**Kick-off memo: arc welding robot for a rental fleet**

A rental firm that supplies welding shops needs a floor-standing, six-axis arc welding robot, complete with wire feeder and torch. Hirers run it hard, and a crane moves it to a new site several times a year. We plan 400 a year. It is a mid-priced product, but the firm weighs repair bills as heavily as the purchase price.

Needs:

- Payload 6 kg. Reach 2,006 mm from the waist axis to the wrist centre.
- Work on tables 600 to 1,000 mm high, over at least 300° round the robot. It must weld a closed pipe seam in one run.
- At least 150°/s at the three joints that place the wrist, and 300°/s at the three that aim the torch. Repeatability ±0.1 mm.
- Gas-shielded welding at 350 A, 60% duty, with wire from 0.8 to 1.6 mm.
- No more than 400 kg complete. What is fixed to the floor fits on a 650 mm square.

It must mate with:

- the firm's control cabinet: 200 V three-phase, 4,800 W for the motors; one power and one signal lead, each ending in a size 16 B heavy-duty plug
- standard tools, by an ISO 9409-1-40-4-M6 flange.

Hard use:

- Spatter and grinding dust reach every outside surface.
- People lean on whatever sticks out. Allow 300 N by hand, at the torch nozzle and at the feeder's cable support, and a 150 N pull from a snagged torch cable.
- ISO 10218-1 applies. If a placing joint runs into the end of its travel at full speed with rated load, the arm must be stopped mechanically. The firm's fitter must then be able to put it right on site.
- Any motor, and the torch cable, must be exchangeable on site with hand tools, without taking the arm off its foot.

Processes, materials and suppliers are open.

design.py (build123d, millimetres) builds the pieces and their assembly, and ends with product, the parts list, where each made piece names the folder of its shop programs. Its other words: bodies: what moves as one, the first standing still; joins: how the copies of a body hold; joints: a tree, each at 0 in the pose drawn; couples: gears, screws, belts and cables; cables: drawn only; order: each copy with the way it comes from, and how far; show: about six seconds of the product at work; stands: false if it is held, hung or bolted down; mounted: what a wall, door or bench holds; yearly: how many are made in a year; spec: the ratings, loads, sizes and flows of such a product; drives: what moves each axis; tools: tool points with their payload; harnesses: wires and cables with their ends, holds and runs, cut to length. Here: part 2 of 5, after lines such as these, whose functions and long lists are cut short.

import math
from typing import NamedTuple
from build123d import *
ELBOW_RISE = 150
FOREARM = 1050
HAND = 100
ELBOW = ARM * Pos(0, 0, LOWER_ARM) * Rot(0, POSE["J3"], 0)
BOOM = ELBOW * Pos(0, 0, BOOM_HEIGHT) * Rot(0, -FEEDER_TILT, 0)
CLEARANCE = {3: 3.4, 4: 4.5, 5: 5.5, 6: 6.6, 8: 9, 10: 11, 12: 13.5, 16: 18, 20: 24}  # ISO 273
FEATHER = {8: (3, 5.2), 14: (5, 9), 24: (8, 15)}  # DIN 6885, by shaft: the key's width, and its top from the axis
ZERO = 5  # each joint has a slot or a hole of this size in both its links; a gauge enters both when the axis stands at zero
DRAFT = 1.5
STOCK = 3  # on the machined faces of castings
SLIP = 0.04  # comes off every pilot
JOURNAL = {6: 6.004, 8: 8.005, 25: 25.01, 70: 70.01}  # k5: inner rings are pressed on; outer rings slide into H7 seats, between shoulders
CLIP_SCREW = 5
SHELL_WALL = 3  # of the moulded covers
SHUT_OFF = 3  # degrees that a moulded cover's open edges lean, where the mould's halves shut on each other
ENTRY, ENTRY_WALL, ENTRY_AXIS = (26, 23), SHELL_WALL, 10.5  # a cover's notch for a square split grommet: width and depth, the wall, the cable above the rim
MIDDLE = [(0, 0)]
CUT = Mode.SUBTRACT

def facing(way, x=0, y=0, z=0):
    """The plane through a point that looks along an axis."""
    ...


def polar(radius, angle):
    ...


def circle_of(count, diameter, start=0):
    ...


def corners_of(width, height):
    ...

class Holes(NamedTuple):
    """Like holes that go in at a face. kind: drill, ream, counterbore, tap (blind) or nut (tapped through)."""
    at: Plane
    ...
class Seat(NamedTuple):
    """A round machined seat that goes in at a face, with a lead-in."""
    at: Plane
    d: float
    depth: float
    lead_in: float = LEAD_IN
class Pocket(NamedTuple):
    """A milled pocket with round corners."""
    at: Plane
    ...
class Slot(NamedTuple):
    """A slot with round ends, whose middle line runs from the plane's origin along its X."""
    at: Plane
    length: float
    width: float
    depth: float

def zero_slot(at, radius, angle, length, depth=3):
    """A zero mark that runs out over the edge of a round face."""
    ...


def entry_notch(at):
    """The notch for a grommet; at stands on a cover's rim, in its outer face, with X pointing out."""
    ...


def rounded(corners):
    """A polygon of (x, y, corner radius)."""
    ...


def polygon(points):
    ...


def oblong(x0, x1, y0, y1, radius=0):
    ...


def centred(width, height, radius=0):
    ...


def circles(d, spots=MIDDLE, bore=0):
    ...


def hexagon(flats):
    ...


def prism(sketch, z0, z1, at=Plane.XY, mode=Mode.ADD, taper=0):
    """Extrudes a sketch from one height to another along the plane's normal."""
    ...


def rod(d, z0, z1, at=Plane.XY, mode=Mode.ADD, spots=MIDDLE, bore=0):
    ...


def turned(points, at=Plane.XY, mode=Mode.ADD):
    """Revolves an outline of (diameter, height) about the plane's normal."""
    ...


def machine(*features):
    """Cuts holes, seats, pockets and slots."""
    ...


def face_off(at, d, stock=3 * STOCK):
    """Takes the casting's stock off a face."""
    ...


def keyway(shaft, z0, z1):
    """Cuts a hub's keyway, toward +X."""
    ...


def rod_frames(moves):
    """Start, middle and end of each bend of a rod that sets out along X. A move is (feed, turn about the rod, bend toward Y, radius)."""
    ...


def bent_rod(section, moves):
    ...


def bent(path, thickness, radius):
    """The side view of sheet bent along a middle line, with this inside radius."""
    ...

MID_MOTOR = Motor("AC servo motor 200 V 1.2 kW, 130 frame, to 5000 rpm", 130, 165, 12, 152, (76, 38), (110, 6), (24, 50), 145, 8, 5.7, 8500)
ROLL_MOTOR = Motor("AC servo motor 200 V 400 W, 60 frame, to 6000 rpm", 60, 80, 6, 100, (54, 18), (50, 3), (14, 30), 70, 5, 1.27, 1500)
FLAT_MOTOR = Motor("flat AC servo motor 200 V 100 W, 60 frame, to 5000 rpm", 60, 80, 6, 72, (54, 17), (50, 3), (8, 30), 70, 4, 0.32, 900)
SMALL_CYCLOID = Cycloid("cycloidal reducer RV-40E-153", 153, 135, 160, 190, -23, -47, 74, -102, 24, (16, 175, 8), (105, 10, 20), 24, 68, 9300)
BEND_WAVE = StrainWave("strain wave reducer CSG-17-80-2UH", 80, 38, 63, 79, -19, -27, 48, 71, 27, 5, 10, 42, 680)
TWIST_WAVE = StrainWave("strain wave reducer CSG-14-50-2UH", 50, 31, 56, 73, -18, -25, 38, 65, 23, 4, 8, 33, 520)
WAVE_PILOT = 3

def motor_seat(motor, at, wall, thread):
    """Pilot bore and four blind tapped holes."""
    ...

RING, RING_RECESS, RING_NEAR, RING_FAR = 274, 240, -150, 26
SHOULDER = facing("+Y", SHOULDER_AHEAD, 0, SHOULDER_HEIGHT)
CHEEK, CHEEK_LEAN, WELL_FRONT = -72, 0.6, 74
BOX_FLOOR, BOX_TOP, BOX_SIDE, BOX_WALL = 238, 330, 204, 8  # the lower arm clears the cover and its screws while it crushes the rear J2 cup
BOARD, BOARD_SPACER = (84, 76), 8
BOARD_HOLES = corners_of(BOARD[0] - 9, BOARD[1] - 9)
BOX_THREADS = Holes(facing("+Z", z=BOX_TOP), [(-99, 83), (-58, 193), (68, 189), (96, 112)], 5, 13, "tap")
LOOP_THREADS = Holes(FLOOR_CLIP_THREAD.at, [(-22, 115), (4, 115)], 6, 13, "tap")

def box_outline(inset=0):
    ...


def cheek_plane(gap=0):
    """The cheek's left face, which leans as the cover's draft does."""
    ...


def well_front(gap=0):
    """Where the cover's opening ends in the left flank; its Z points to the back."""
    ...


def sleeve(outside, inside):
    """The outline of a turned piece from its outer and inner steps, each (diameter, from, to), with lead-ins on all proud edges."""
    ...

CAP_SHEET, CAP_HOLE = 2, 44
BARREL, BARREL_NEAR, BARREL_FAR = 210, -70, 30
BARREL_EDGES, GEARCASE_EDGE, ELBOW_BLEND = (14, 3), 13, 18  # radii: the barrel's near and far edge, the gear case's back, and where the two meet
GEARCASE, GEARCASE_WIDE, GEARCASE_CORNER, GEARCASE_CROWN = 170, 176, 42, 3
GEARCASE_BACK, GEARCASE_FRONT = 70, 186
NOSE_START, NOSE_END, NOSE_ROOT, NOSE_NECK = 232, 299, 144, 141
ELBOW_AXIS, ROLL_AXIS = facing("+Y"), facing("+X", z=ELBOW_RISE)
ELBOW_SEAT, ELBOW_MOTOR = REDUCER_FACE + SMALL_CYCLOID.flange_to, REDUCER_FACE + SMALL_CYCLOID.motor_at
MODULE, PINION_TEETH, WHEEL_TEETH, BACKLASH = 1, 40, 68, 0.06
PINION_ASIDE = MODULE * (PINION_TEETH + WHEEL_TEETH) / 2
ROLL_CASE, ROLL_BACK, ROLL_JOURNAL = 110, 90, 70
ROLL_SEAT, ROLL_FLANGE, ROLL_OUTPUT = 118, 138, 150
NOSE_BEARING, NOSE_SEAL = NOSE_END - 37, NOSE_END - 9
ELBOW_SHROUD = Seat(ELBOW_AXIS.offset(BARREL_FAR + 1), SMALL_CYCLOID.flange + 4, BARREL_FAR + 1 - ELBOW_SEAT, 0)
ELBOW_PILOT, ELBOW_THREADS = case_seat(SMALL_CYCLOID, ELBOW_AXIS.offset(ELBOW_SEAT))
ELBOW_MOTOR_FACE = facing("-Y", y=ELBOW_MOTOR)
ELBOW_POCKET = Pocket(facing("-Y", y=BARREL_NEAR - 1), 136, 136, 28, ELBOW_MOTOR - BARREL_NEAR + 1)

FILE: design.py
ELBOW_MOTOR_PILOT, ELBOW_MOTOR_THREADS = motor_seat(MID_MOTOR, ELBOW_MOTOR_FACE, SMALL_CYCLOID.wall, 15)
NOSE_FACE, GEARCASE_REAR = ROLL_AXIS.offset(NOSE_END), facing("-X", GEARCASE_BACK, 0, ELBOW_RISE)
NOSE_BORE = Seat(NOSE_FACE, ROLL_CASE, 48, 1)  # the bearing's outer ring floats in it; the reducer holds the shaft endwise
NOSE_GROOVES = [Seat(ROLL_AXIS.offset(NOSE_BEARING + x), 112.3, 2.7, 0) for x in (-0.3, 23)]  # for two snap rings SB 110
ROLL_BORE = Seat(ROLL_AXIS.offset(ROLL_SEAT + 11), ROLL_CASE, 11, 0)
ROLL_CASE_THREADS = Holes(ROLL_AXIS.offset(ROLL_SEAT), [polar(51, a + b) for a in (0, 180) for b in (40, 65, 90, 115, 140)], 4, 12, "tap")
NOSE_ZERO = zero_slot(NOSE_FACE, 62, 0, 10, 2)
REAR_FLAT = Pocket(facing("-X", GEARCASE_BACK - 8, 0, 186), 230, 134, 11, 8)
HOOD_RELIEF = Pocket(facing("-X", GEARCASE_BACK - 20, 32, 122), 128, 30, 11, 20)  # takes the blend away under the hood
ROLL_MOTOR_FACE = facing("-X", GEARCASE_BACK, -PINION_ASIDE, ELBOW_RISE)
ROLL_MOTOR_PILOT, ROLL_MOTOR_THREADS = motor_seat(ROLL_MOTOR, ROLL_MOTOR_FACE, 11, 11)
GUIDE_SEAT = Seat(GEARCASE_REAR, 32, 11)
HOOD_THREADS = Holes(GEARCASE_REAR, [(8, 74), (-40, 74), (-71, 48), (-71, -22)], 5, 13, "tap")
ELBOW_CLIP_THREAD = Holes(GEARCASE_REAR, [(-42, 42)], CLIP_SCREW, 12, "tap")
ELBOW_EARTH_THREAD = Holes(GEARCASE_REAR, [(-8, 53)], 5, 12, "tap")
SHELF_THREADS = Holes(GEARCASE_REAR, [(-26, -30), (-44, -30)], 5, 12, "tap")
GEARCASE_TOP = ELBOW_RISE + GEARCASE / 2 - 2
TOP_FLAT = Pocket(facing("+Z", 133, 0, GEARCASE_TOP + 5), 170, 170, 11, 5)
WEDGE_THREADS = Holes(facing("+Z", 106, 0, GEARCASE_TOP), [(-12, -26), (-12, 26)], 8, 15, "tap")
VALVE_THREADS = Holes(facing("+Z", 170, 0, GEARCASE_TOP), [(0, -42), (0, 42)], 5, 10, "tap")
TOP_CLIP_THREAD = Holes(facing("+Z", 112, -47, GEARCASE_TOP), MIDDLE, CLIP_SCREW, 12, "tap")
SIDE_THREADS = Holes(facing("-Y", 128, -GEARCASE_WIDE / 2 - 3, 134), [(-7, -6), (7, 6)], 6, 9, "tap")  # for the user's fittings
ROLL_PORTS = Holes(facing("-Y", 93, -GEARCASE_WIDE / 2, ELBOW_RISE), [(0, 32), (0, -32)], 10, 11, "tap", 1)  # grease inlet and outlet
ROLL_GREASE_WAYS = ROLL_PORTS._replace(d=6, depth=28, kind="drill")
BARREL_BACK = facing("-X", 3 - BARREL / 2)
BARREL_FLAT = Pocket(facing("-X", -2 - BARREL / 2, -8), 72, 26, 7, 5)
BARREL_CLIP_THREAD = Holes(BARREL_BACK, [(-18, 0)], CLIP_SCREW, 5, "nut")
ELBOW_PORT = Holes(BARREL_BACK, [(28.5, 0)], 10, 8, "tap", 1)  # J3 grease inlet
ELBOW_GREASE_WAY = ELBOW_PORT._replace(d=6, depth=24, kind="drill")
# The lug's underside lies flat on the lower arm's front buffer, and its slanted back on the rear one, a degree past the ends of J3
ELBOW_LUG, ELBOW_LUG_END = rounded([(84.5, 106.5, 6), (168, 97.5, 5), (168, 128, 6), (108, 134, 20), (90, 154, 6), (68.5, 154, 4)]), 140
ELBOW_ZERO = zero_slot(ELBOW_AXIS.offset(BARREL_FAR), 94, 90, 12)
HANGER_RISE, HANGER_FOOT = 44, oblong(-30, 30, -31, 31, 6)
HANGER_SEAT = Plane(facing("+Y", 115, 94, 185).location * Rot(0, 0, -HANGER_RISE))
HANGER_THREADS = Holes(HANGER_SEAT, [(0, -21), (0, 21)], 8, 16, "tap")
GUSSET_POCKET = rounded([(86, 59, 5), (109, 0, 5), (124, 59, 6)])


def barrel_outline():
    """The J3 barrel with the gusset that runs forward under the gear case."""
    low, high = polar(BARREL / 2, -42), polar(BARREL / 2, 90)
    with BuildSketch() as sketch:
        with BuildLine():
            ThreePointArc(high, polar(BARREL / 2, 200), low)
            FilletPolyline(low, Vector(low) + polar(51, 48), (142, high[1]), high, radius=[90, 17])
        make_face()
    return sketch.face()


def elbow_barrel():
    with BuildPart() as barrel:
        for side, depth in (("-Y", -BARREL_NEAR), ("+Y", BARREL_FAR)):
            with BuildPart() as flank:
                extrude(facing("-Y") * barrel_outline(), depth, dir=facing(side).z_dir)
                draft(flank.faces().sort_by(Axis.Y)[1:-1], facing(side), DRAFT)
        for end, radius in zip((0, -1), BARREL_EDGES):
            fillet(barrel.edges().group_by(Axis.Y)[end], radius)
    return barrel.part


def gearcase_section(x, share=0):
    """Four crowned flanks and four round corners; as share goes to 1 they close in to the circle of the nose."""
    wide, high, corner, flank = (a + share * (b - a) for a, b in (
        (GEARCASE_WIDE, NOSE_ROOT), (GEARCASE, NOSE_ROOT), (GEARCASE_CORNER, NOSE_ROOT / 2), (GEARCASE_CROWN, 22.5)))
    u, v, bulge = wide / 2 - corner, high / 2 - corner, math.tan(math.radians(flank / 2))
    centres = corners_of(2 * (u - v * bulge) / (1 - bulge ** 2), 2 * (v - u * bulge) / (1 - bulge ** 2))
    rounds = [[Vector(centre) + polar(corner, 90 * k + angle) for angle in (flank, 45, 90 - flank)] for k, centre in enumerate(centres)]
    crowns = [(0, high / 2), (-wide / 2, 0), (0, -high / 2), (wide / 2, 0)]
    arcs = [arc for last, top, following in zip(rounds, crowns, rounds[1:] + rounds[:1]) for arc in (last, (last[2], top, following[0]))]
    return ROLL_AXIS.offset(x) * Face(Wire([Edge.make_three_point_arc(*arc) for arc in arcs]))


def elbow_housing_casting():
    """Barrel, gear case and nose flow into one another."""
    back, steps = GEARCASE_BACK - 6, [(1 - math.cos(math.pi * k / 8)) / 2 for k in range(9)]
    with BuildPart() as housing:
        extrude(gearcase_section(back), GEARCASE_FRONT - back)
        fillet(housing.edges().group_by(Axis.X)[0], GEARCASE_EDGE)
        add(elbow_barrel())
        fillet(housing.edges(Select.NEW), ELBOW_BLEND)
        prism(oblong(-17, 17, -16, 16, 8), -6, 0, SIDE_THREADS.at, taper=20)
        fillet(housing.edges(Select.NEW), 3)
        loft([gearcase_section(GEARCASE_FRONT + t * (NOSE_START - GEARCASE_FRONT), t * t * (3 - 2 * t)) for t in steps])
        turned([(0, NOSE_START), (NOSE_ROOT, NOSE_START), (NOSE_NECK, NOSE_END + STOCK), (0, NOSE_END + STOCK)], ROLL_AXIS)
        turned([(0, BARREL_FAR), (BARREL + 2, BARREL_FAR), (BARREL + 6, 100), (0, 100)], ELBOW_AXIS.offset(1), CUT)
        prism(ELBOW_LUG, -70, -ELBOW_LUG_END, facing("-Y"), taper=DRAFT)
        prism(HANGER_FOOT, -34, 0, HANGER_SEAT, taper=DRAFT)
    return housing.part


def elbow_barrel_room():
    """The J3 reducer's room, and a pocket that lightens the gusset."""
    pilot, body = MID_MOTOR.pilot[0] - 2 * STOCK, SMALL_CYCLOID.body - 2 * STOCK
    floor, seat = ELBOW_MOTOR + SMALL_CYCLOID.wall + STOCK, ELBOW_SEAT + STOCK
    with BuildPart() as room:
        turned([(0, BARREL_NEAR - 1), (pilot, BARREL_NEAR - 1), (pilot, floor), (body, floor), (body, seat),
                (SMALL_CYCLOID.flange - 2, seat), (SMALL_CYCLOID.flange - 2, BARREL_FAR + 1), (0, BARREL_FAR + 1)], ELBOW_AXIS)
        prism(GUSSET_POCKET, -BARREL_FAR - ELBOW_BLEND, 56, facing("-Y"))
    return room.part


def elbow_gear_room():
    """The room of the J4 reducer and its gears."""
    floor, seat, bore, throat = GEARCASE_BACK + 10, ROLL_SEAT + STOCK, ROLL_CASE - 2 * STOCK, ROLL_BACK + 3
    with BuildPart() as room:
        turned([(0, floor), (58, floor), (60, 86), (74, 86), (80, 89), (136, 89), (142, 92), (142, 96), (136, 99), (throat, 99), (throat, seat),
                (bore, seat), (bore, seat + 4), (140, seat + 12), (150, seat + 22), (150, 190), (126, 220), (124, 246), (bore, 258), (bore, NOSE_END + 6), (0, NOSE_END + 6)], ROLL_AXIS)
        rod(51, floor, 105, ROLL_AXIS, spots=[(-PINION_ASIDE, 0)])
        rod(ROLL_MOTOR_PILOT.d - 2 * STOCK, -ROLL_MOTOR_PILOT.depth, 8, ROLL_MOTOR_FACE)
        for threads in (WEDGE_THREADS, VALVE_THREADS):  # bosses under the feeder's screws
            rod(2.5 * threads.d, -threads.drilled - 6, 0, threads.at, CUT, threads.spots)
    return room.part


def make_elbow_housing():
    with BuildPart() as housing:
        add(elbow_housing_casting())
        add(elbow_barrel_room(), mode=CUT)
        add(elbow_gear_room(), mode=CUT)
        face_off(NOSE_FACE, 150)
        machine(ELBOW_SHROUD, ELBOW_PILOT, ELBOW_THREADS, ELBOW_POCKET, ELBOW_MOTOR_PILOT, ELBOW_MOTOR_THREADS)
        machine(BARREL_CLIP_THREAD, SIDE_THREADS, ROLL_PORTS, ROLL_GREASE_WAYS, HANGER_THREADS, ELBOW_ZERO)
        machine(NOSE_BORE, *NOSE_GROOVES, NOSE_ZERO, ROLL_BORE, ROLL_CASE_THREADS, REAR_FLAT, HOOD_RELIEF, ROLL_MOTOR_PILOT, ROLL_MOTOR_THREADS, GUIDE_SEAT)
        machine(HOOD_THREADS, ELBOW_CLIP_THREAD, ELBOW_EARTH_THREAD, SHELF_THREADS)
        machine(TOP_FLAT, WEDGE_THREADS, VALVE_THREADS, TOP_CLIP_THREAD, BARREL_FLAT, ELBOW_PORT, ELBOW_GREASE_WAY)
    return housing.part


HOOD_DEPTH, HOOD_WALL, HOOD_FLANGE = 120, SHELL_WALL, 3.5
HOOD_BOX = (-62, 22, -42, 66)  # seen from behind, about the J4 axis
# The hood lies on liquid gasket. The arm harness comes in through one grommet, and its branches to J3, J4 and the feeder leave through another
HOOD_ENTRIES = [Plane((HOOD_BOX[0], 22, 0), (-1, 0, 0), (0, 0, 1)), Plane((HOOD_BOX[1], 41, 0), (1, 0, 0), (0, 0, 1))]


def elbow_hood_body():
    x0, x1, y0, _ = HOOD_BOX
    with BuildPart() as hood:
        with BuildSketch():
            add(rounded([(x1 - 4, 20, 3), (x1 - 4, 81, 5), (-81, 81, 38), (-81, y0 + 4, 5), (-20, y0 + 4, 3)]))
            with Locations((x0 - 10, HOOD_ENTRIES[0].origin.Y)):
                Rectangle(22, ENTRY[0] + 10, mode=CUT)
        extrude(amount=HOOD_FLANGE, taper=DRAFT)
        prism(oblong(*HOOD_BOX, 12), 0, HOOD_DEPTH, taper=DRAFT)
        fillet(hood.edges().group_by(Axis.Z)[-1], 7)
    return hood.part


def elbow_hood_room():
    x0, x1, y0, y1 = HOOD_BOX
    with BuildPart() as room:
        prism(oblong(x0 + HOOD_WALL, x1 - HOOD_WALL, y0 + HOOD_WALL, y1 - HOOD_WALL, 12 - HOOD_WALL), 0, HOOD_DEPTH - HOOD_WALL, taper=DRAFT)
        fillet(room.edges().group_by(Axis.Z)[-1], 7 - HOOD_WALL)
        for at in HOOD_ENTRIES:
            entry_notch(at)
        rod(CLEARANCE[HOOD_THREADS.d], 0, HOOD_FLANGE, spots=HOOD_THREADS.spots)
    return room.part


def make_elbow_hood():
    with BuildPart() as hood:
        add(elbow_hood_body())
        add(elbow_hood_room(), mode=CUT)
    return hood.part


# Under the hood a shelf holds the wrist harness on the J4 axis
SHELF_SHEET, SHELF_SPAN, SHELF_TOP = 4, (16, 52), ELBOW_RISE - 8
SHELF_PATH = [(GEARCASE_BACK - SHELF_SHEET / 2, 114), (GEARCASE_BACK - SHELF_SHEET / 2, SHELF_TOP - SHELF_SHEET / 2), (-6, SHELF_TOP - SHELF_SHEET / 2)]
SHELF_TOP_THREADS = Holes(facing("+Z", z=SHELF_TOP), [(2, 22), (28, 43)], CLIP_SCREW, SHELF_SHEET, "nut")


def make_harness_shelf():
    with BuildPart() as shelf:
        prism(bent(SHELF_PATH, SHELF_SHEET, SHELF_SHEET), -SHELF_SPAN[0], -SHELF_SPAN[1], facing("-Y"))
        rod(CLEARANCE[SHELF_THREADS.d], 0, SHELF_SHEET, SHELF_THREADS.at, CUT, SHELF_THREADS.spots)
        machine(SHELF_TOP_THREADS)
    return shelf.part


# ---------------------------------------------------------------- forearm

TUBE_START, TUBE_END, TUBE_ROOT, TUBE_TIP, TUBE_WALL = NOSE_END + 2, 670, 141, 116, 6
TUBE_PILOT = Seat(facing("-X", TUBE_START), ROLL_JOURNAL, 4)
TUBE_FLANGE = TUBE_START + 16  # under the screw heads
TUBE_SCREWS = circle_of(8, 55, 22.5)
TUBE_HOLES = Holes(facing("-X", TUBE_START + TUBE_PILOT.depth), TUBE_SCREWS, CLEARANCE[6], 14)
TUBE_THROAT = Seat(TUBE_HOLES.at, 40, 15)
TUBE_BACK_FACE = Seat(facing("+X", TUBE_FLANGE + 4), 68, 4, 0)
TUBE_MOUTH = Seat(facing("+X", TUBE_END), 68, 21)
FORK_SCREWS = circle_of(4, 84, 45)
TUBE_THREADS = Holes(TUBE_MOUTH.at, FORK_SCREWS, 6, 21, "nut")
TUBE_DOWEL = Holes(TUBE_MOUTH.at, [(0, 44)], 6, 8, "ream")
TUBE_EYES = Holes(facing("-Y", y=-62), [(x, z) for x in (575, 638) for z in (-11, 11)], 8, 14, "tap")  # for the user's cable guides
TUBE_ZERO = zero_slot(TUBE_PILOT.at, 62, 180, 10, 2)
HATCH_FACE, HATCH, HATCH_WINDOW = facing("+Y", 595, 63), (116, 56), (84, 42)  # the way to the wrist harness's clip
HATCH_THREADS = Holes(HATCH_FACE, [(-50, 0), (50, 0)], 4, 12, "nut")
TUBE_LAND = Pocket(facing("+Y", HATCH_FACE.origin.X, -37), 72, 36, 10.5, 3)
TUBE_CLIP_THREAD = Holes(TUBE_LAND.at.offset(-TUBE_LAND.depth), [(-5, 7)], CLIP_SCREW, 11, "tap")


def forearm_tube_casting():
    with BuildPart() as tube:
        turned([(0, TUBE_START - STOCK), (TUBE_ROOT, TUBE_START - STOCK), (TUBE_TIP, TUBE_END + STOCK), (0, TUBE_END + STOCK)], facing("+X"))
        prism(centred(*HATCH, 14), -14, 2, HATCH_FACE)
    return tube.part


def forearm_tube_room():
    """Inner flanges at both ends."""
    root, tip, floor, roof = TUBE_ROOT - 2 * TUBE_WALL - 2, TUBE_TIP - 2 * TUBE_WALL + 2, TUBE_FLANGE + 1.5, TUBE_END - 19
    with BuildPart() as room:
        turned([(0, TUBE_START - STOCK - 1), (35, TUBE_START - STOCK - 1), (35, floor), (root - 16, floor), (root, floor + 10),
                (tip, roof - 8), (tip - 10, roof), (63, roof), (63, TUBE_END + STOCK + 1), (0, TUBE_END + STOCK + 1)], facing("+X"))
        prism(oblong(555, 665, -21, 21, 6), 38, 70, facing("-Y"), CUT)
        prism(centred(*HATCH_WINDOW, 10), -20, STOCK, HATCH_FACE)
    return room.part


def make_forearm_tube():
    with BuildPart() as tube:
        add(forearm_tube_casting())
        add(forearm_tube_room(), mode=CUT)
        face_off(TUBE_PILOT.at, 150)
        face_off(TUBE_MOUTH.at, 150)
        face_off(HATCH_FACE, 130)
        machine(TUBE_PILOT, TUBE_THROAT, TUBE_BACK_FACE, TUBE_HOLES, TUBE_MOUTH, TUBE_THREADS, TUBE_DOWEL, TUBE_EYES)
        machine(TUBE_ZERO, HATCH_THREADS, TUBE_LAND, TUBE_CLIP_THREAD)
    return tube.part


def make_forearm_lid():
    with BuildPart() as lid:
        with BuildSketch():
            RectangleRounded(*HATCH, 14)
            add(circles(CLEARANCE[HATCH_THREADS.d], HATCH_THREADS.spots), mode=CUT)
        extrude(amount=CAP_SHEET)
    return lid.part


FORK_BACK = TUBE_END - FOREARM
FORK_SIDE, FORK_FLOOR, FORK_GAP, FORK_SLOT = 58, 47, 39, -106  # across the fork, the last along it
FORK_ROOT, FORK_END = 55, 48  # half heights
FORK_FLANGE = FORK_BACK + 13
PULLEY_TEETH, BELT_PITCH, BELT_WIDTH = 42, 3, 6
BEND_BELT, TWIST_BELT = 600, 741
BEND_SPAN, TWIST_SPAN = ((length - PULLEY_TEETH * BELT_PITCH) / 2 for length in (BEND_BELT, TWIST_BELT))
COVER_SCREWS = [(-366, 0), (-220, -41), (-220, 41), (-80, -39.5), (-80, 39.5)]
EAR_SCREWS = circle_of(6, BEND_WAVE.case_circle, 30)
SLIDE_SCREWS = [(0, -39), (0, 39)]
FORK_REAR = facing("-X", FORK_BACK)
FORK_SPIGOT = 4
FORK_THROAT = Seat(FORK_REAR.offset(FORK_SPIGOT), 58, 20)
FORK_BACK_FACE = Seat(facing("+X", FORK_FLANGE + 8), 96.6, 8, 0)
FORK_HOLES = Holes(FORK_REAR, FORK_SCREWS, CLEARANCE[6], 15)
FORK_DOWEL = Holes(FORK_REAR, TUBE_DOWEL.spots, 6.05, 7, "ream")
DRIVER_HOLES = Holes(facing("+X", FORK_SLOT + 2), FORK_SCREWS, 12, 14)  # a driver reaches the flange screws through them
FORK_ZERO = zero_slot(facing("+Y", y=FORK_SIDE), FORK_END, 0, 2, FORK_SIDE - FORK_GAP + 1)
FORK_EARTH_THREAD = Holes(facing("+Y", y=FORK_SIDE), [(-350, 16)], 5, 14, "nut")
MOTOR_WINDOW = oblong(-342, -202, -32.5, 32.5, 5)


class Cheek(NamedTuple):
    """What is machined on one side of the fork."""
    face: Plane
    pocket: Seat
    bore: Seat
    ear_threads: Holes
    bay: Pocket
    slide: Pocket
    slide_threads: Holes
    cover_threads: Holes

def cheek(way, span):
    side = 1 if way == "+Y" else -1
    face, floor = facing(way, y=side * FORK_SIDE), facing(way, y=side * FORK_FLOOR)
    motor, depth, wall = facing(way, -span, side * FORK_SIDE), FORK_SIDE - FORK_FLOOR, FORK_FLOOR - FORK_GAP + 1
    return Cheek(face, Seat(face, BEND_WAVE.flange + 2, depth), Seat(floor, BEND_WAVE.body, wall), Holes(floor, EAR_SCREWS, 4, wall, "nut"),
                 Pocket(motor, 68, 66, 6, depth), Pocket(motor, 26, 91, 6, depth), Holes(motor.offset(-depth), SLIDE_SCREWS, 5, 10, "nut"),
                 Holes(face, COVER_SCREWS, 4, 8, "tap"))


LEFT_CHEEK, RIGHT_CHEEK = cheek("+Y", BEND_SPAN), cheek("-Y", TWIST_SPAN)


def wrist_fork_casting():
    back, side = FORK_BACK - FORK_SPIGOT - 2, FORK_SIDE + 1.5
    with BuildPart() as fork:
        with BuildSketch(facing("-Y")):
            with BuildLine():
                Polyline((0, FORK_END), (back, FORK_ROOT), (back, -FORK_ROOT), (0, -FORK_END))
                ThreePointArc((0, -FORK_END), (FORK_END, 0), (0, FORK_END))
            make_face()
        extrude(amount=side + 2, both=True)
        prism(polygon([(side + 1.5, 0), (side, 57), (-side, 57), (-side - 1.5, 0), (-side, -57), (side, -57)]), back, 60, facing("+X"), Mode.INTERSECT)
        turned([(0, back), (TUBE_TIP, back), (TUBE_TIP, FORK_BACK + 2), (154, FORK_BACK + 36), (146, 60), (0, 60)], facing("+X"), Mode.INTERSECT)
        turned([(0, back), (TUBE_TIP - 0.4, back), (TUBE_TIP - 0.4, FORK_BACK + 3), (2 * FORK_ROOT - 6, FORK_BACK + 50), (0, FORK_BACK + 50)], facing("+X"))
        for z in (-60, 60):
            prism(oblong(FORK_SLOT, 100, -FORK_GAP, FORK_GAP, 1.5), 0, z, mode=CUT, taper=-DRAFT)
    return fork.part


def wrist_fork_room():
    """The motor bay, open to both sides."""
    with BuildPart() as room:
        loft([facing("+X", x) * oblong(-38, 38, -high, high, 5) for x, high in ((FORK_FLANGE + 22, 47.5), (FORK_SLOT - 9, 44))])
        prism(oblong(-51, 51, -30, 30, 5), FORK_FLANGE + 21, FORK_SLOT - 9, facing("+X"))
        turned([(0, FORK_BACK - 7), (53, FORK_BACK - 7), (53, FORK_FLANGE + 1.5), (93, FORK_FLANGE + 1.5), (97, FORK_FLANGE + 7),
                (97, FORK_FLANGE + 24), (0, FORK_FLANGE + 24)], facing("+X"))
        prism(MOTOR_WINDOW, -FORK_SIDE - 4, FORK_SIDE + 4, facing("-Y"))
    return room.part


def make_wrist_fork():
    with BuildPart() as fork:
        add(wrist_fork_casting())
        add(wrist_fork_room(), mode=CUT)
        face_off(FORK_THROAT.at, 130)
        rod(130, 0, FORK_SPIGOT, FORK_REAR, CUT, bore=TUBE_MOUTH.d - SLIP)
        machine(FORK_THROAT, FORK_BACK_FACE, FORK_HOLES, FORK_DOWEL, DRIVER_HOLES, FORK_ZERO, FORK_EARTH_THREAD)
        for side in (LEFT_CHEEK, RIGHT_CHEEK):
            face_off(side.face, 800)
            machine(*side[1:])
    return fork.part


COVER_HEIGHT, COVER_BAND, COVER_WALL, COVER_SLOPE, COVER_SEAT = 26, 8, 3.5, 17, 5
COVER_TIP, COVER_SHOULDER, COVER_HALF, COVER_END, COVER_STOCK = -376, -338, 50, 45.5, 2
COVER_SINKS = Holes(facing("+Z", z=COVER_HEIGHT), COVER_SCREWS, 9, COVER_HEIGHT - COVER_SEAT, "counterbore")
COVER_HOLES = Holes(facing("-Z"), COVER_SCREWS, CLEARANCE[4], COVER_SEAT + 1)


def cover_outline(inset):
    """Round at the wrist, pointed at the back."""
    end, half, tip = COVER_END - inset, COVER_HALF - inset, COVER_TIP + inset
    shoulder, blunt = COVER_SHOULDER + 0.4 * inset, 16 - 0.45 * inset
    with BuildSketch() as sketch:
        with BuildLine():
            FilletPolyline((0, end), (shoulder, half), (tip, blunt), (tip, -blunt), (shoulder, -half), (0, -end), radius=10)
            ThreePointArc((0, -end), (end, 0), (0, end))
        make_face()
    return sketch.face()


def wrist_cover_casting():
    outside = [(-COVER_STOCK, 0), (COVER_BAND, 0.5), (COVER_HEIGHT - 2, COVER_SLOPE - 4), (COVER_HEIGHT, COVER_SLOPE + 1)]
    with BuildPart() as cover:
        loft([Plane.XY.offset(z) * cover_outline(inset) for z, inset in outside], ruled=True)
    return cover.part


def wrist_cover_room():
    inside = [(-COVER_STOCK, COVER_WALL), (COVER_BAND - 1.5, COVER_WALL + 0.5), (COVER_HEIGHT - COVER_WALL, COVER_SLOPE)]
    with BuildPart() as room:
        loft([Plane.XY.offset(z) * cover_outline(inset) for z, inset in inside], ruled=True)
        for x, y in COVER_SCREWS:  # screw bosses
            turned([(0, -COVER_STOCK), (14, -COVER_STOCK), (17, COVER_HEIGHT), (0, COVER_HEIGHT)], facing("+Z", x - (y == 0), y * 1.02), CUT)
    return room.part


def make_wrist_cover():
    with BuildPart() as cover:
        add(wrist_cover_casting())
        add(wrist_cover_room(), mode=CUT)
        face_off(facing("-Z"), 800)
        machine(COVER_SINKS, COVER_HOLES)
    return cover.part


# ---------------------------------------------------------------- wrist

WRIST_HUB, WRIST_HALF, WRIST_BARREL = 88, 37.5, 74
# The hub's sides run close between the fork's cast ears, so they are cast with stock and faced
WRIST_SIDES, WRIST_LAND, WRIST_STOCK = [facing(side).offset(WRIST_HALF) for side in ("+Y", "-Y")], 78, 2
BEND_OUTPUT = FORK_FLOOR + BEND_WAVE.flange_from
FLANGE_THICKNESS = 14
TWIST_OUTPUT = HAND - FLANGE_THICKNESS
WRIST_FACE = facing("+X", TWIST_OUTPUT + TWIST_WAVE.flange_to)
TRUNNION_FACE = facing("-Y", y=-32)
MITRE_BACK = 25  # mounting distance of the mitre gears
BEND_RECESS = Seat(facing("+Y", y=WRIST_HALF + 1), BEND_WAVE.body + 3, WRIST_HALF - BEND_OUTPUT - 1.5, 0)
BEND_PILOT = Seat(facing("+Y", y=BEND_OUTPUT + 2.5), BEND_WAVE.output, 2.5)
BEND_HOLES = Holes(facing("+Y", y=BEND_OUTPUT), BEND_WAVE.output_spots, CLEARANCE[5], 8)
BEND_BEARING_SEAT = Seat(BEND_HOLES.at, 12.99, 5, 0.3)  # M6, for the 686 at the inner end of the J5 shaft
BEND_GREASE_WAY = Holes(BEND_HOLES.at, MIDDLE, 10.5, BEND_HOLES.depth)
TRUNNION_RECESS = Seat(facing("-Y", y=-WRIST_HALF - 1), 58, WRIST_HALF + 1 - 32, 0)
MITRE_ROOM = Seat(TRUNNION_FACE, 38, 32 + BEND_OUTPUT - BEND_HOLES.depth)
TRUNNION_THREADS = Holes(TRUNNION_FACE, circle_of(4, 47, 45), 4, 9, "tap")
SLEEVE_RECESS = Seat(WRIST_FACE, TWIST_WAVE.pilot, WAVE_PILOT + 4)
SLEEVE_BORE = Seat(WRIST_FACE.offset(-SLEEVE_RECESS.depth), 30, 44)
TWIST_CASE_THREADS = Holes(WRIST_FACE, circle_of(6, TWIST_WAVE.case_circle, 30), 4, 11, "tap")
# Grease goes in at the hub's back, fills the mitre room, passes the open bearings into both reducers, and comes out at the bend cap and the tool flange
WRIST_PORT = Holes(facing("-X", -WRIST_HUB / 2), MIDDLE, 6, 8, "tap")
WRIST_GREASE_WAY = WRIST_PORT._replace(d=4, depth=26, kind="drill")
WRIST_ZERO = Holes(facing("+Y", FORK_END, WRIST_BARREL / 2), MIDDLE, ZERO, 7, "ream")  # for J5 with the groove in the ear's tip, for J6 with the flange's hole


def wrist_body_casting():
    front = WRIST_FACE.origin.X + WRIST_STOCK
    with BuildPart() as body:
        turned([(0, -WRIST_HALF), (WRIST_HUB - 2, -WRIST_HALF), (WRIST_HUB, 0), (WRIST_HUB - 2, WRIST_HALF), (0, WRIST_HALF)], facing("+Y"))
        rims = body.edges().filter_by(GeomType.CIRCLE).sort_by(Axis.Y)
        fillet([rims[0], rims[-1]], 4)
        for side in WRIST_SIDES:
            prism(circles(WRIST_LAND), 0, WRIST_STOCK, side, taper=DRAFT)
        turned([(0, 0), (WRIST_BARREL, 0), (WRIST_BARREL, front), (0, front)], facing("+X"))
    return body.part


def make_wrist_body():
    with BuildPart() as body:
        add(wrist_body_casting())
        for face in (WRIST_FACE, *WRIST_SIDES):
            face_off(face, 90)
        machine(BEND_RECESS, BEND_PILOT, TRUNNION_RECESS, MITRE_ROOM, BEND_HOLES, TRUNNION_THREADS, SLEEVE_RECESS, SLEEVE_BORE, TWIST_CASE_THREADS)
        machine(BEND_BEARING_SEAT, BEND_GREASE_WAY, WRIST_PORT, WRIST_GREASE_WAY, WRIST_ZERO)
    return body.part


# ---------------------------------------------------------------- J4 drive

ROLL_SHAFT_END = TUBE_START + TUBE_PILOT.depth - ROLL_OUTPUT
ROLL_SPIGOT, ROLL_SHAFT_BORE, GUIDE, ROLL_HOLLOW = 64, 52, 25, 29
ROLL_SHAFT = ([(ROLL_SPIGOT - SLIP, -3, 0), (86, 0, 8), (62, 8, NOSE_BEARING - ROLL_OUTPUT - 4),
               (JOURNAL[ROLL_JOURNAL], NOSE_BEARING - ROLL_OUTPUT - 4, ROLL_SHAFT_END - 5), (TUBE_PILOT.d - SLIP, ROLL_SHAFT_END - 5, ROLL_SHAFT_END)],
              [(ROLL_SHAFT_BORE, -3, ROLL_SHAFT_END - 27), (40, ROLL_SHAFT_END - 27, ROLL_SHAFT_END)])
ROLL_SHAFT_HOLES = Holes(facing("-Z"), circle_of(12, 77), CLEARANCE[4], 8)
ROLL_SHAFT_THREADS = Holes(facing("+Z", z=ROLL_SHAFT_END), TUBE_SCREWS, 6, 19, "tap")
GUIDE_TUBE = [(35, -4, 0), (GUIDE_SEAT.d + 0.05, 0, 10), (GUIDE, 10, 92)], [(20, -4, 92)]
WHEEL_AT, PINION_AT = 87, 78
WHEEL_HUB, WHEEL_RELIEF = 48, 2  # the toothed rim stands back from the hub, well clear of the housing's cored wall
WHEEL = [(WHEEL_HUB, 0, WHEEL_RELIEF), (MODULE * (WHEEL_TEETH + 2), WHEEL_RELIEF, 14)], [(ROLL_HOLLOW, 0, 6), (40, 6, 14)]
WHEEL_HOLES = Holes(facing("-Z"), circle_of(4, 34.5), CLEARANCE[3], 6)
PINION = [(30, 0, 10), (MODULE * (PINION_TEETH + 2), 10, 22)], [(ROLL_MOTOR.shaft[0], 0, 22)]
PINION_THREAD = Holes(facing("+X", 15, 0, 5), MIDDLE, 4, 9, "nut")  # every keyed hub has a set screw over its key


def make_roll_shaft():
    with BuildPart() as shaft:
        turned(sleeve(*ROLL_SHAFT))
        machine(ROLL_SHAFT_HOLES, ROLL_SHAFT_THREADS)
    return shaft.part


def make_guide_tube():
    with BuildPart() as tube:
        turned(sleeve(*GUIDE_TUBE))
    return tube.part


def gear_outline(teeth):
    """Involute teeth of 20 degrees, the first on +X."""
    pitch = MODULE * teeth / 2
    base = pitch * math.cos(math.radians(20))

    def unwound(r):
        angle = math.acos(min(base / r, 1))
        return math.tan(angle) - angle

    half = (math.pi * MODULE / 2 - BACKLASH) / (2 * pitch) + unwound(pitch)
    flank = [(r, math.degrees(half - unwound(r))) for r in (pitch + MODULE * h for h in (-1.25, -0.6, 0.2, 1.05))]
    tooth = [(r, -a) for r, a in flank] + flank[::-1]
    return polygon([polar(r, a + 360 * k / teeth) for k in range(teeth) for r, a in tooth])


def make_roll_wheel():
    with BuildPart() as wheel:
        turned(sleeve(*WHEEL))
        prism(gear_outline(WHEEL_TEETH), -1, 30, mode=Mode.INTERSECT)
        machine(WHEEL_HOLES)
    return wheel.part


def make_roll_pinion():
    with BuildPart() as pinion:
        turned(sleeve(*PINION))
        prism(gear_outline(PINION_TEETH), -1, 30, mode=Mode.INTERSECT)
        keyway(ROLL_MOTOR.shaft[0], 0, PINION[1][0][2])
        machine(PINION_THREAD)
    return pinion.part


# ---------------------------------------------------------------- J5 and J6 drives

BEARING_AT, PULLEY_AT, WRIST_SHAFT = 59, 68, 8
END_FLOAT = 0.2  # takes up the tolerances across the fork, so that no bearing is pinched
SEAL_AT, SEAL_WIDTH = BEARING_AT + 5 + END_FLOAT, 3  # a lip seal parts each grease room from its belt
TRUNNION = ([(MITRE_ROOM.d - SLIP, -6, 0), (56, 0, 5), (28, 5, 17), (JOURNAL[25], 17, 24), (24, 24, 35 + END_FLOAT)],
            [(16, -6, -1), (14, -1, 27), (16, 27, 35 + END_FLOAT)])
TRUNNION_HOLES = Holes(facing("-Z"), TRUNNION_THREADS.spots, CLEARANCE[4], 5)
BEARING_HOLDER = [(BEND_WAVE.body - SLIP, -4, 0), (BEND_WAVE.flange, 0, 6), (48, 6, 12)], [(37, -4, 9 + END_FLOAT), (33, 9 + END_FLOAT, 12)]
HOLDER_HOLES = Holes(facing("+Z", z=6), EAR_SCREWS, CLEARANCE[4], 6)
BEND_CAP_TOP = 9 + END_FLOAT + SEAL_WIDTH
BEND_CAP = ([(BEND_WAVE.flange, 0, 4), (58, 4, BEND_CAP_TOP)],
            [(BEND_WAVE.pilot, 0, WAVE_PILOT + 1), (16, WAVE_PILOT + 1, 9 + END_FLOAT), (14, 9 + END_FLOAT, BEND_CAP_TOP)])
BEND_CAP_HOLES = Holes(facing("+Z", z=4), EAR_SCREWS, CLEARANCE[4], 4)
BEND_CAP_PORT = Holes(facing("+Z", z=BEND_CAP_TOP), [(23.5, 0)], 6, BEND_CAP_TOP, "nut")
SLEEVE_SEAT = 15.99  # M6: these outer rings are pressed in
BEARING_SLEEVE = [(SLEEVE_BORE.d - SLIP, 0, 28), (SLEEVE_RECESS.d - 0.4, 28, 32)], [(SLEEVE_SEAT, 0, 5), (14, 5, 27), (SLEEVE_SEAT, 27, 32)]
HUB_SEAT = 7.99  # g5
MITRE_SHAFT = [(HUB_SEAT, 10, MITRE_BACK), (10, MITRE_BACK, 26), (JOURNAL[8], 26, PULLEY_AT), (HUB_SEAT, PULLEY_AT, 78.5)], []
TWIST_SHAFT = [(HUB_SEAT, 10, MITRE_BACK), (10, MITRE_BACK, 26), (JOURNAL[8], 26, 58), (HUB_SEAT, 58, 75)], []
BEND_SHAFT = [(JOURNAL[6], 23, 28), (7.6, 28, 38), (9.4, 38, 40), (JOURNAL[8], 40, PULLEY_AT), (HUB_SEAT, PULLEY_AT, 78.5)], []
KEY_LENGTH, MITRE_KEY, TWIST_KEY, BEND_KEY, PULLEY_KEY = 8, 20, 69.5, 45.5, PULLEY_AT + 5  # the keys' middles
PULLEY_TIP = PULLEY_TEETH * BELT_PITCH / math.pi - 0.76  # HTD 3M
PULLEY_GROOVE, PULLEY_DEPTH = 2, 1.2  # round-bottomed groove
PULLEY = [(43, 0, 1.2), (PULLEY_TIP, 1.2, 8.7), (24.05, 8.7, 10.7)], [(WRIST_SHAFT, 0, 10.7)]
PULLEY_RIM = [(24, 0), (24, 2), (32, 2), (43, 1), (43, 0)]
DRIVEN_PULLEY = [(PULLEY_TIP, 0, 9.5)], [(WRIST_SHAFT, 0, 9.5)]  # without rims, so that a slackened belt slides off
PULLEY_ACCESS = Holes(facing("+X", 20, 0, PULLEY_KEY - PULLEY_AT), MIDDLE, 3.2, 9, "counterbore")
PULLEY_THREAD = Holes(PULLEY_ACCESS.at.offset(-PULLEY_ACCESS.depth), MIDDLE, 3, 7.5, "nut")
SLIDE_THICKNESS, SLIDE_TRAVEL = 4, 6
SLIDE_OUTLINE = [(x * sx, y * sy, r) for sx, sy in ((1, 1), (-1, 1), (-1, -1), (1, -1))
                 for x, y, r in [(31, 31, 5), (10, 31, 2), (10, 45, 5)][::sx * sy]]
SLIDE_THREADS = Holes(facing("+Z", z=SLIDE_THICKNESS), circle_of(4, FLAT_MOTOR.circle, 45), FLAT_MOTOR.screw, SLIDE_THICKNESS, "nut")


def make_trunnion():
    with BuildPart() as trunnion:
        turned(sleeve(*TRUNNION))
        machine(TRUNNION_HOLES)
    return trunnion.part


def make_bearing_holder():
    with BuildPart() as holder:
        turned(sleeve(*BEARING_HOLDER))
        machine(HOLDER_HOLES)
    return holder.part


def make_bend_cap():
    with BuildPart() as cap:
        turned(sleeve(*BEND_CAP))
        machine(BEND_CAP_HOLES, BEND_CAP_PORT)
    return cap.part


def make_bearing_sleeve():
    with BuildPart() as cartridge:
        turned(sleeve(*BEARING_SLEEVE))
    return cartridge.part


def key_seat(z):
    width, top = FEATHER[WRIST_SHAFT]
    return Slot(Plane((WRIST_SHAFT / 2, 0, z - (KEY_LENGTH - width) / 2), (0, 0, 1), (1, 0, 0)), KEY_LENGTH - width, width, WRIST_SHAFT / 2 + width - top)


def wrist_shaft(steps, *keys):
    with BuildPart() as shaft:
        turned(sleeve(*steps))
        machine(*map(key_seat, keys))
    return shaft.part


def make_mitre_shaft():
    return wrist_shaft(MITRE_SHAFT, MITRE_KEY, PULLEY_KEY)


def make_twist_shaft():
    return wrist_shaft(TWIST_SHAFT, MITRE_KEY, TWIST_KEY)


def make_bend_shaft():
    return wrist_shaft(BEND_SHAFT, BEND_KEY, PULLEY_KEY)


def pulley_teeth(shape):
    return next((low, high) for d, low, high in shape[0] if d == PULLEY_TIP)


def toothed_pulley(shape):
    low, high = pulley_teeth(shape)
    with BuildPart() as pulley:
        turned(sleeve(*shape))
        with BuildSketch(Plane.XY.offset(low)):
            with PolarLocations(PULLEY_TIP / 2 - PULLEY_DEPTH + 2, PULLEY_TEETH):
                SlotOverall(4, PULLEY_GROOVE)
        extrude(amount=high - low, mode=CUT)
        keyway(*shape[1][0])
        machine(PULLEY_ACCESS, PULLEY_THREAD)
    return pulley.part


def make_pulley():
    return toothed_pulley(PULLEY)


def make_driven_pulley():
    return toothed_pulley(DRIVEN_PULLEY)


def make_pulley_rim():
    with BuildPart() as rim:
        turned(PULLEY_RIM)
    return rim.part


def make_motor_slide():
    with BuildPart() as slide:
        with BuildSketch():
            add(rounded(SLIDE_OUTLINE))
            Circle(FLAT_MOTOR.pilot[0] / 2 + 0.15, mode=CUT)
            with Locations(*SLIDE_SCREWS):
                SlotCenterToCenter(SLIDE_TRAVEL, CLEARANCE[5], mode=CUT)
        extrude(amount=SLIDE_THICKNESS)
        machine(SLIDE_THREADS)
    return slide.part


# ---------------------------------------------------------------- tool flange and torch mount

# ISO 9409-1-40-4-M6: a 50 pilot, a 25 recess, four M6 and a 6 dowel hole on a circle of 40
FLANGE = [(58, -2.5, 8), (50 - SLIP, 8, FLANGE_THICKNESS)], [(TWIST_WAVE.output, -2.5, 0), (5, 0, 6), (25, 6, FLANGE_THICKNESS)]
FLANGE_THREADS = Holes(facing("+Z", z=FLANGE_THICKNESS), circle_of(4, 40, 45), 6, FLANGE_THICKNESS + 2.5, "nut")
FLANGE_DOWEL = Holes(FLANGE_THREADS.at, [(20, 0)], 6, 7, "ream")
FLANGE_HOLES = Holes(facing("+Z", z=5), TWIST_WAVE.output_spots, CLEARANCE[4], 5)
FLANGE_SINKS = Holes(FLANGE_THREADS.at, FLANGE_HOLES.spots, 7.5, FLANGE_THICKNESS - FLANGE_HOLES.depth, "counterbore")  # the recess centres on the six lands between them
FLANGE_PORT = Holes(facing("+Z", z=6), MIDDLE, 6, 6, "nut")
FLANGE_ZERO = Holes(facing("+X", 29, 0, 2.5), MIDDLE, ZERO, 4, "ream")
# The bracket is clamped between two like insulators; spigots and a glass-epoxy dowel carry the flange's location on to it
MOUNT_HEIGHT, INSULATOR_HEIGHT, SPIGOT, SPIGOT_HEIGHT, CLAMP_SHEET = 22, 8, 20, 3.5, 4
BUSH, BUSH_HOLE, BUSH_LENGTH = 8, 8.2, 23.5  # the insulating sleeves of its screws pass through all three
TORCH_MOUNT = [(56, -4, MOUNT_HEIGHT)], [(50, -4, 0), (SPIGOT, 0, MOUNT_HEIGHT)]
MOUNT_HOLES = Holes(facing("-Z"), FLANGE_THREADS.spots, CLEARANCE[6], MOUNT_HEIGHT)
MOUNT_DOWEL = Holes(facing("-Z"), FLANGE_DOWEL.spots, 6.02, MOUNT_HEIGHT, "ream")
INSULATOR = ([(SPIGOT - SLIP, -SPIGOT_HEIGHT, 0), (62, 0, INSULATOR_HEIGHT), (SPIGOT - SLIP, INSULATOR_HEIGHT, INSULATOR_HEIGHT + SPIGOT_HEIGHT)], [])
INSULATOR_HOLES = MOUNT_HOLES._replace(d=BUSH_HOLE, depth=INSULATOR_HEIGHT)
INSULATOR_DOWEL = MOUNT_DOWEL._replace(d=6, depth=INSULATOR_HEIGHT)
TORCH_ASIDE, TORCH_SEAT = 125, 80
BRACKET_SHEET, BRACKET_RADIUS, BRACKET_WIDTH, BRACKET_CORNER = 8, 18, 64, 16
BRACKET_HOLES = [Holes(facing("-X", MOUNT_HEIGHT + INSULATOR_HEIGHT), [(-x, y) for x, y in spots], d, BRACKET_SHEET, kind) for spots, d, kind in (
    (MIDDLE, SPIGOT, "ream"), (MOUNT_DOWEL.spots, MOUNT_DOWEL.d, "ream"), (MOUNT_HOLES.spots, BUSH_HOLE, "drill"))]
BRACKET_FOOT = MOUNT_HEIGHT + INSULATOR_HEIGHT + BRACKET_SHEET / 2
BRACKET_PATH = [(BRACKET_FOOT, -32), (BRACKET_FOOT, 44), (TORCH_SEAT - BRACKET_SHEET / 2, 72), (TORCH_SEAT - BRACKET_SHEET / 2, TORCH_ASIDE + 32)]
SENSOR_SCREWS, SENSOR_HOLE = circle_of(4, 52, 45), 36
SENSOR_HOLES = Holes(facing("+X", TORCH_SEAT, 0, TORCH_ASIDE), SENSOR_SCREWS, CLEARANCE[6], BRACKET_SHEET)


def make_tool_flange():
    with BuildPart() as flange:
        turned(sleeve(*FLANGE))
        machine(FLANGE_THREADS, FLANGE_DOWEL, FLANGE_SINKS, FLANGE_HOLES, FLANGE_PORT, FLANGE_ZERO)
    return flange.part


def make_torch_mount():
    with BuildPart() as mount:
        turned(sleeve(*TORCH_MOUNT))
        machine(MOUNT_HOLES, MOUNT_DOWEL)
    return mount.part


def make_torch_insulator():
    with BuildPart() as insulator:
        turned(sleeve(*INSULATOR))
        machine(INSULATOR_HOLES, INSULATOR_DOWEL)
    return insulator.part


def make_clamp_ring():
    with BuildPart() as clamp:
        with BuildSketch():
            add(circles(54, bore=SPIGOT + 1))
            add(circles(CLEARANCE[6], MOUNT_HOLES.spots), mode=CUT)
        extrude(amount=CLAMP_SHEET)
    return clamp.part


def make_torch_bracket():
    with BuildPart() as bracket:
        prism(bent(BRACKET_PATH, BRACKET_SHEET, BRACKET_RADIUS), -BRACKET_WIDTH / 2, BRACKET_WIDTH / 2, facing("-Y"))
        with BuildSketch(facing("+X")):
            add(oblong(-BRACKET_WIDTH / 2, BRACKET_WIDTH / 2, BRACKET_PATH[0][1], BRACKET_PATH[-1][1], BRACKET_CORNER))
            add(circles(SENSOR_HOLE, [(0, TORCH_ASIDE)]), mode=CUT)
        extrude(amount=100, mode=Mode.INTERSECT)
        machine(SENSOR_HOLES, *BRACKET_HOLES)
    return bracket.part


# ---------------------------------------------------------------- feeder mount

BOOM_BACK, BOOM_FRONT, BOOM_HALF, BOOM_PLATE = -274, 136, 45, 8
BOOM_OUTLINE, BOOM_CHAMFER = oblong(BOOM_BACK, BOOM_FRONT, -BOOM_HALF, BOOM_HALF, 8), 0.5
BOOM_SCREWS = [(x, y) for x in (86, 126) for y in (-10, 10)]
FEEDER_FEET = [(x, y) for x in (-75, 10) for y in (-30, 30)]
RING_STEM = (-262, -28)
BOOM_THREADS = Holes(facing("+Z", z=BOOM_PLATE), [(45, 35), (-140, 35)], CLIP_SCREW, BOOM_PLATE, "nut")
WEDGE = (72, 140, 38)  # from, to, half width
WEDGE_TOP = Plane(ELBOW.inverse() * BOOM).offset(-BOOM_PLATE)
WEDGE_HOLES = Holes(facing("-Z", *WEDGE_THREADS.at.origin), WEDGE_THREADS.spots, CLEARANCE[8], 12)
WEDGE_SINKS = Holes(WEDGE_THREADS.at.offset(30), WEDGE_THREADS.spots, 15, 20, "counterbore")
WEDGE_TOP_THREADS = Holes(WEDGE_TOP, BOOM_SCREWS, 6, 11, "tap")
RING_ROD, RING_STRAIGHT, RING_CRANK, RING_BEND, RING_RADIUS, RING_TURN = 10, 26, 13, 75, 22, 280


def wedge_outline():
    return oblong(WEDGE[0], WEDGE[1], -WEDGE[2], WEDGE[2], 4)


def make_feeder_wedge():
    with BuildPart() as wedge:
        prism(wedge_outline(), GEARCASE_TOP, GEARCASE_TOP + 40)
        split(bisect_by=WEDGE_TOP, keep=Keep.BOTTOM)
        machine(WEDGE_HOLES, WEDGE_SINKS, WEDGE_TOP_THREADS)
    return wedge.part


def make_feeder_boom():
    with BuildPart() as boom:
        with BuildSketch():
            add(BOOM_OUTLINE)
            add(circles(CLEARANCE[6], BOOM_SCREWS + FEEDER_FEET), mode=CUT)
            add(circles(CLEARANCE[10], [RING_STEM]), mode=CUT)
        extrude(amount=BOOM_PLATE)
        chamfer([edge for face in boom.faces().filter_by(Axis.Z) for edge in face.outer_wire().edges()], BOOM_CHAMFER)
        machine(BOOM_THREADS)
    return boom.part


def make_conduit_ring():
    """An open eye on a threaded stem, which carries the welding cable and the gas hose."""
    with BuildPart() as ring:
        with BuildLine() as path:
            stem = Line((0, 0), (RING_STRAIGHT, 0))
            crank = JernArc(stem @ 1, stem % 1, RING_CRANK, RING_BEND)
            JernArc(crank @ 1, crank % 1, RING_RADIUS, -RING_TURN)
        sweep(facing("+X") * circles(RING_ROD), path.wire())
    return ring.part


# ---------------------------------------------------------------- torch cable hanger

HANGER_TUBE, HANGER_WALL, HANGER_SHEET, HANGER_END = 20, 3, 6, 18
HANGER_LEAN, HANGER_TURN = 27, 68  # it leans to the left, as the cable's arch does, and the hole in its tip stands upright
HANGER_MOVES = [(668, 0, 44, 60), (263, 0, 0, 0)]
HANGER_TIP = rod_frames(HANGER_MOVES)[-1][-1] * Pos(-HANGER_END, 0) * Rot(HANGER_TURN, 0, 0)
HANGER_ROD, HANGER_ROD_TURN, HANGER_ROD_THREAD = 10, 75, 20
HANGER_ROD_PROUD = 4  # the rod passes through the tube and is welded to it on both sides
HANGER_ROD_MOVES = [(31, 0, 62, 15), (54, 0, 0, 0)]
HANGER_HOLE = Holes(Plane(HANGER_TIP).offset(HANGER_TUBE / 2), MIDDLE, HANGER_ROD + 0.2, HANGER_TUBE)
# A spring balancer on the rod's end bears the torch cable's weight in a loose sling, and pays out its cord as the wrist pulls the cable away.
BALANCER, BALANCER_WIDTH, BALANCER_THREAD, BALANCER_STROKE = 52, 22, 12, 600
BALANCER_MOUTH = facing("+X", BALANCER / 2 + 3, 0, BALANCER_WIDTH / 2 + 1)


def make_hanger_foot():
    with BuildPart() as foot:
        prism(HANGER_FOOT - circles(CLEARANCE[HANGER_THREADS.d], HANGER_THREADS.spots), 0, HANGER_SHEET)
    return foot.part


def make_hanger_tube():
    with BuildPart() as tube:
        add(bent_rod(circles(HANGER_TUBE, bore=HANGER_TUBE - 2 * HANGER_WALL), HANGER_MOVES))
        machine(HANGER_HOLE)
    return tube.part


def make_hanger_rod():
    return bent_rod(circles(HANGER_ROD), HANGER_ROD_MOVES)


def make_balancer():
    """Bought whole. Its case swivels on its hub toward the load."""
    with BuildPart() as balancer:
        rod(BALANCER, 2, BALANCER_WIDTH)
        fillet(balancer.edges().filter_by(GeomType.CIRCLE), 4)
        prism(hexagon(16), 0, 2)
        turned([(0, -5), (10, -5), (10, -1), (8, 0), (0, 0)], BALANCER_MOUTH)
        turned([(0, -4), (2.5, -4), (6, 0), (0, 0)], BALANCER_MOUTH, CUT)
        rod(HANGER_ROD, 0, BALANCER_THREAD + 2, mode=CUT)
    return balancer.part


# ---------------------------------------------------------------- cover and cable box of the turret

CELL_HOLDERS = [(-25, 19.5), (-25, 0.5)]  # pin 1 of each Keystone 2460 AA holder
HOLDER_PEGS = [(x + u, y + v) for x, y in CELL_HOLDERS for u, v in ((2.75, 6), (49.23, -6))]
GASKET, COLLAR, COLLAR_HEIGHT = 3, 10, 2  # collars hold the cover off the box, so that it squeezes the gasket by a third
SHELL_RIM, SHELL_GAP, SHELL_EDGE, SHELL_BLEND = BOX_TOP + COLLAR_HEIGHT, 1, 8, SHELL_WALL / 2
SHELL_BACK = [(-112, SHELL_RIM), (-34, 451), (-26.5, 590)]  # it follows the cheek's back
SHELL_LEFT, SHELL_ROOF, SHELL_FALL = 34, 576, 10  # the left wall laps the ring's rim, and the roof falls toward it by so many degrees
SHELL_BULGE = [(SHELL_RIM, -98, 72, 76), (363, -80, 71, 74), (403, -52, 46, 46)]  # over the J1 motor: height, back, front, left
SHELL_DECK = 40  # left of the pedestal the cover lies flat on the box from here on
SHELL_FLAT = [(-130, SHELL_LEFT - 2), (WELL_FRONT - 3, SHELL_LEFT - 2), (WELL_FRONT - 3, SHELL_DECK), (130, SHELL_DECK), (130, 220), (-130, 220)]
TONGUE_SHEET, TONGUE_SPAN, TONGUE_FACE = 5, (-32, 14), 149
TONGUE_PATH = [(106, BOX_FLOOR + TONGUE_SHEET / 2), (TONGUE_FACE - TONGUE_SHEET / 2, BOX_FLOOR + TONGUE_SHEET / 2), (TONGUE_FACE - TONGUE_SHEET / 2, 184)]
TONGUE_THREAD = Holes(facing("+Y", y=TONGUE_FACE), [(-4, -220)], CLIP_SCREW, TONGUE_SHEET, "nut")


def cover_tower(wall=0):
    """The upright part of the turret's cover, too long at the front; with a wall, the room in it, which is open toward the cheek."""
    (x0, z0), (x1, z1), (x2, z2) = SHELL_BACK
    front = WELL_FRONT + 20
    with BuildPart() as tower:
        with BuildSketch(facing("-Y")):
            with BuildLine():
                back = FilletPolyline((x0 + 1.2 * wall, z0), (x1 + wall, z1 - 0.3 * wall), (x2 + wall, z2), radius=80 + wall)
                Polyline(back @ 1, (front, z2), (front, z0), back @ 0)
            make_face()
        extrude(amount=-CHEEK + 20, both=True)
        split(bisect_by=Plane((0, SHELL_LEFT - wall, z0), z_dir=(0, *polar(1, 0.8))), keep=Keep.BOTTOM)
        split(bisect_by=Plane((0, CHEEK, SHELL_ROOF - wall), z_dir=(0, *polar(1, 90 - SHELL_FALL))), keep=Keep.BOTTOM)
        rims = [edge for axis, end in ((Axis.X, -1), (Axis.Y, 0), (Axis.Z, 0)) for edge in tower.faces().sort_by(axis)[end].edges()]
        fillet(tower.edges() - ShapeList(rims), SHELL_EDGE - wall)
        split(bisect_by=Plane((0, CHEEK, SHELL_ROOF), z_dir=(0, *polar(1, -SHUT_OFF))) if wall else cheek_plane(SHELL_GAP))
    return tower.part


def cover_bulge(wall=0):
    with BuildPart() as bulge:
        loft([Plane.XY.offset(z - wall * k / 2) * oblong(back + wall, front - wall, wall, left - wall, 12 - wall)
              for k, (z, back, front, left) in enumerate(SHELL_BULGE)], ruled=True)
        fillet(bulge.edges().group_by(Axis.Z)[-1], SHELL_BLEND + SHELL_WALL - wall)
    return bulge.part


def cover_dome(wall=0):
    """Tower and bulge, blended into each other."""
    with BuildPart() as dome:
        add(cover_tower(wall))
        add(cover_bulge(wall))
        fillet([edge for edge in dome.edges(Select.NEW) if edge.center().Z > SHELL_RIM + 1], SHELL_BLEND + wall / 3)
    return dome.part

def turret_cover_body():
    deck = SHELL_RIM + SHELL_WALL
    with BuildPart() as body:
        add(cover_dome())
        prism(oblong(-130, 130, -100, 220), SHELL_RIM, deck)
        fillet(body.faces().filter_by_position(Axis.Z, deck - 0.01, deck + 0.01)[0].inner_wires()[0].edges(), SHELL_BLEND + 0.5)
        prism(box_outline() & oblong(-130, 130, SHELL_LEFT - 2, 220), SHELL_RIM, SHELL_ROOF, mode=Mode.INTERSECT)
        add(cover_tower())
        add(cover_front(), mode=CUT)
    return body.part


def cover_front():
    """What the pedestal takes of the cover's front."""
    with BuildPart() as front:
        prism(oblong(0, 130, -100, SHELL_DECK), BOX_TOP, 600)
        split(bisect_by=well_front(SHELL_GAP), keep=Keep.BOTTOM)
    return front.part


def turret_cover_room():
    with BuildPart() as room:
        add(cover_dome(SHELL_WALL))
        with BuildPart():  # the roof ends at the shoulder ring
            rod(RING + 3 + 2 * SHELL_GAP, CHEEK - 5, SHELL_LEFT, SHOULDER)
            prism(oblong(0, WELL_FRONT, CHEEK, RING_FAR + 1.6), SHELL_ROOF - 31, SHELL_ROOF + 1, mode=Mode.INTERSECT, taper=SHUT_OFF)
        add(cover_front(), mode=CUT)
        rod(CLEARANCE[BOX_THREADS.d], SHELL_RIM, SHELL_RIM + SHELL_WALL, spots=BOX_THREADS.spots)
    return room.part


def turret_cover_collars():
    with BuildPart() as collars:
        rod(COLLAR, BOX_TOP, SHELL_RIM, spots=BOX_THREADS.spots, bore=CLEARANCE[BOX_THREADS.d])
    return collars.part


def make_turret_cover():
    with BuildPart() as cover:
        add(turret_cover_body())
        add(turret_cover_room(), mode=CUT)
        add(turret_cover_collars())
    return cover.part


def make_box_gasket():
    """Self-adhesive closed-cell EPDM sponge."""
    with BuildPart() as gasket:
        with BuildSketch():
            add(box_outline())
            add(box_outline(BOX_WALL) - circles(18, BOX_THREADS.spots), mode=CUT)
            add(polygon(SHELL_FLAT), mode=Mode.INTERSECT)
            add(circles(COLLAR + 1, BOX_THREADS.spots), mode=CUT)
        extrude(amount=GASKET)
    return gasket.part


def make_loop_bracket():
    with BuildPart() as bracket:
        prism(bent(TONGUE_PATH, TONGUE_SHEET, TONGUE_SHEET), *TONGUE_SPAN, facing("+X"))
        rod(CLEARANCE[6], 0, TONGUE_SHEET, LOOP_THREADS.at, CUT, LOOP_THREADS.spots)
        machine(TONGUE_THREAD)
    return bracket.part


def make_battery_board():
    with BuildPart() as board:
        with BuildSketch():
            Rectangle(*BOARD)
            add(circles(3.2, BOARD_HOLES), mode=CUT)
            add(circles(2.64, HOLDER_PEGS), mode=CUT)
        extrude(amount=1.6)
    return board.part
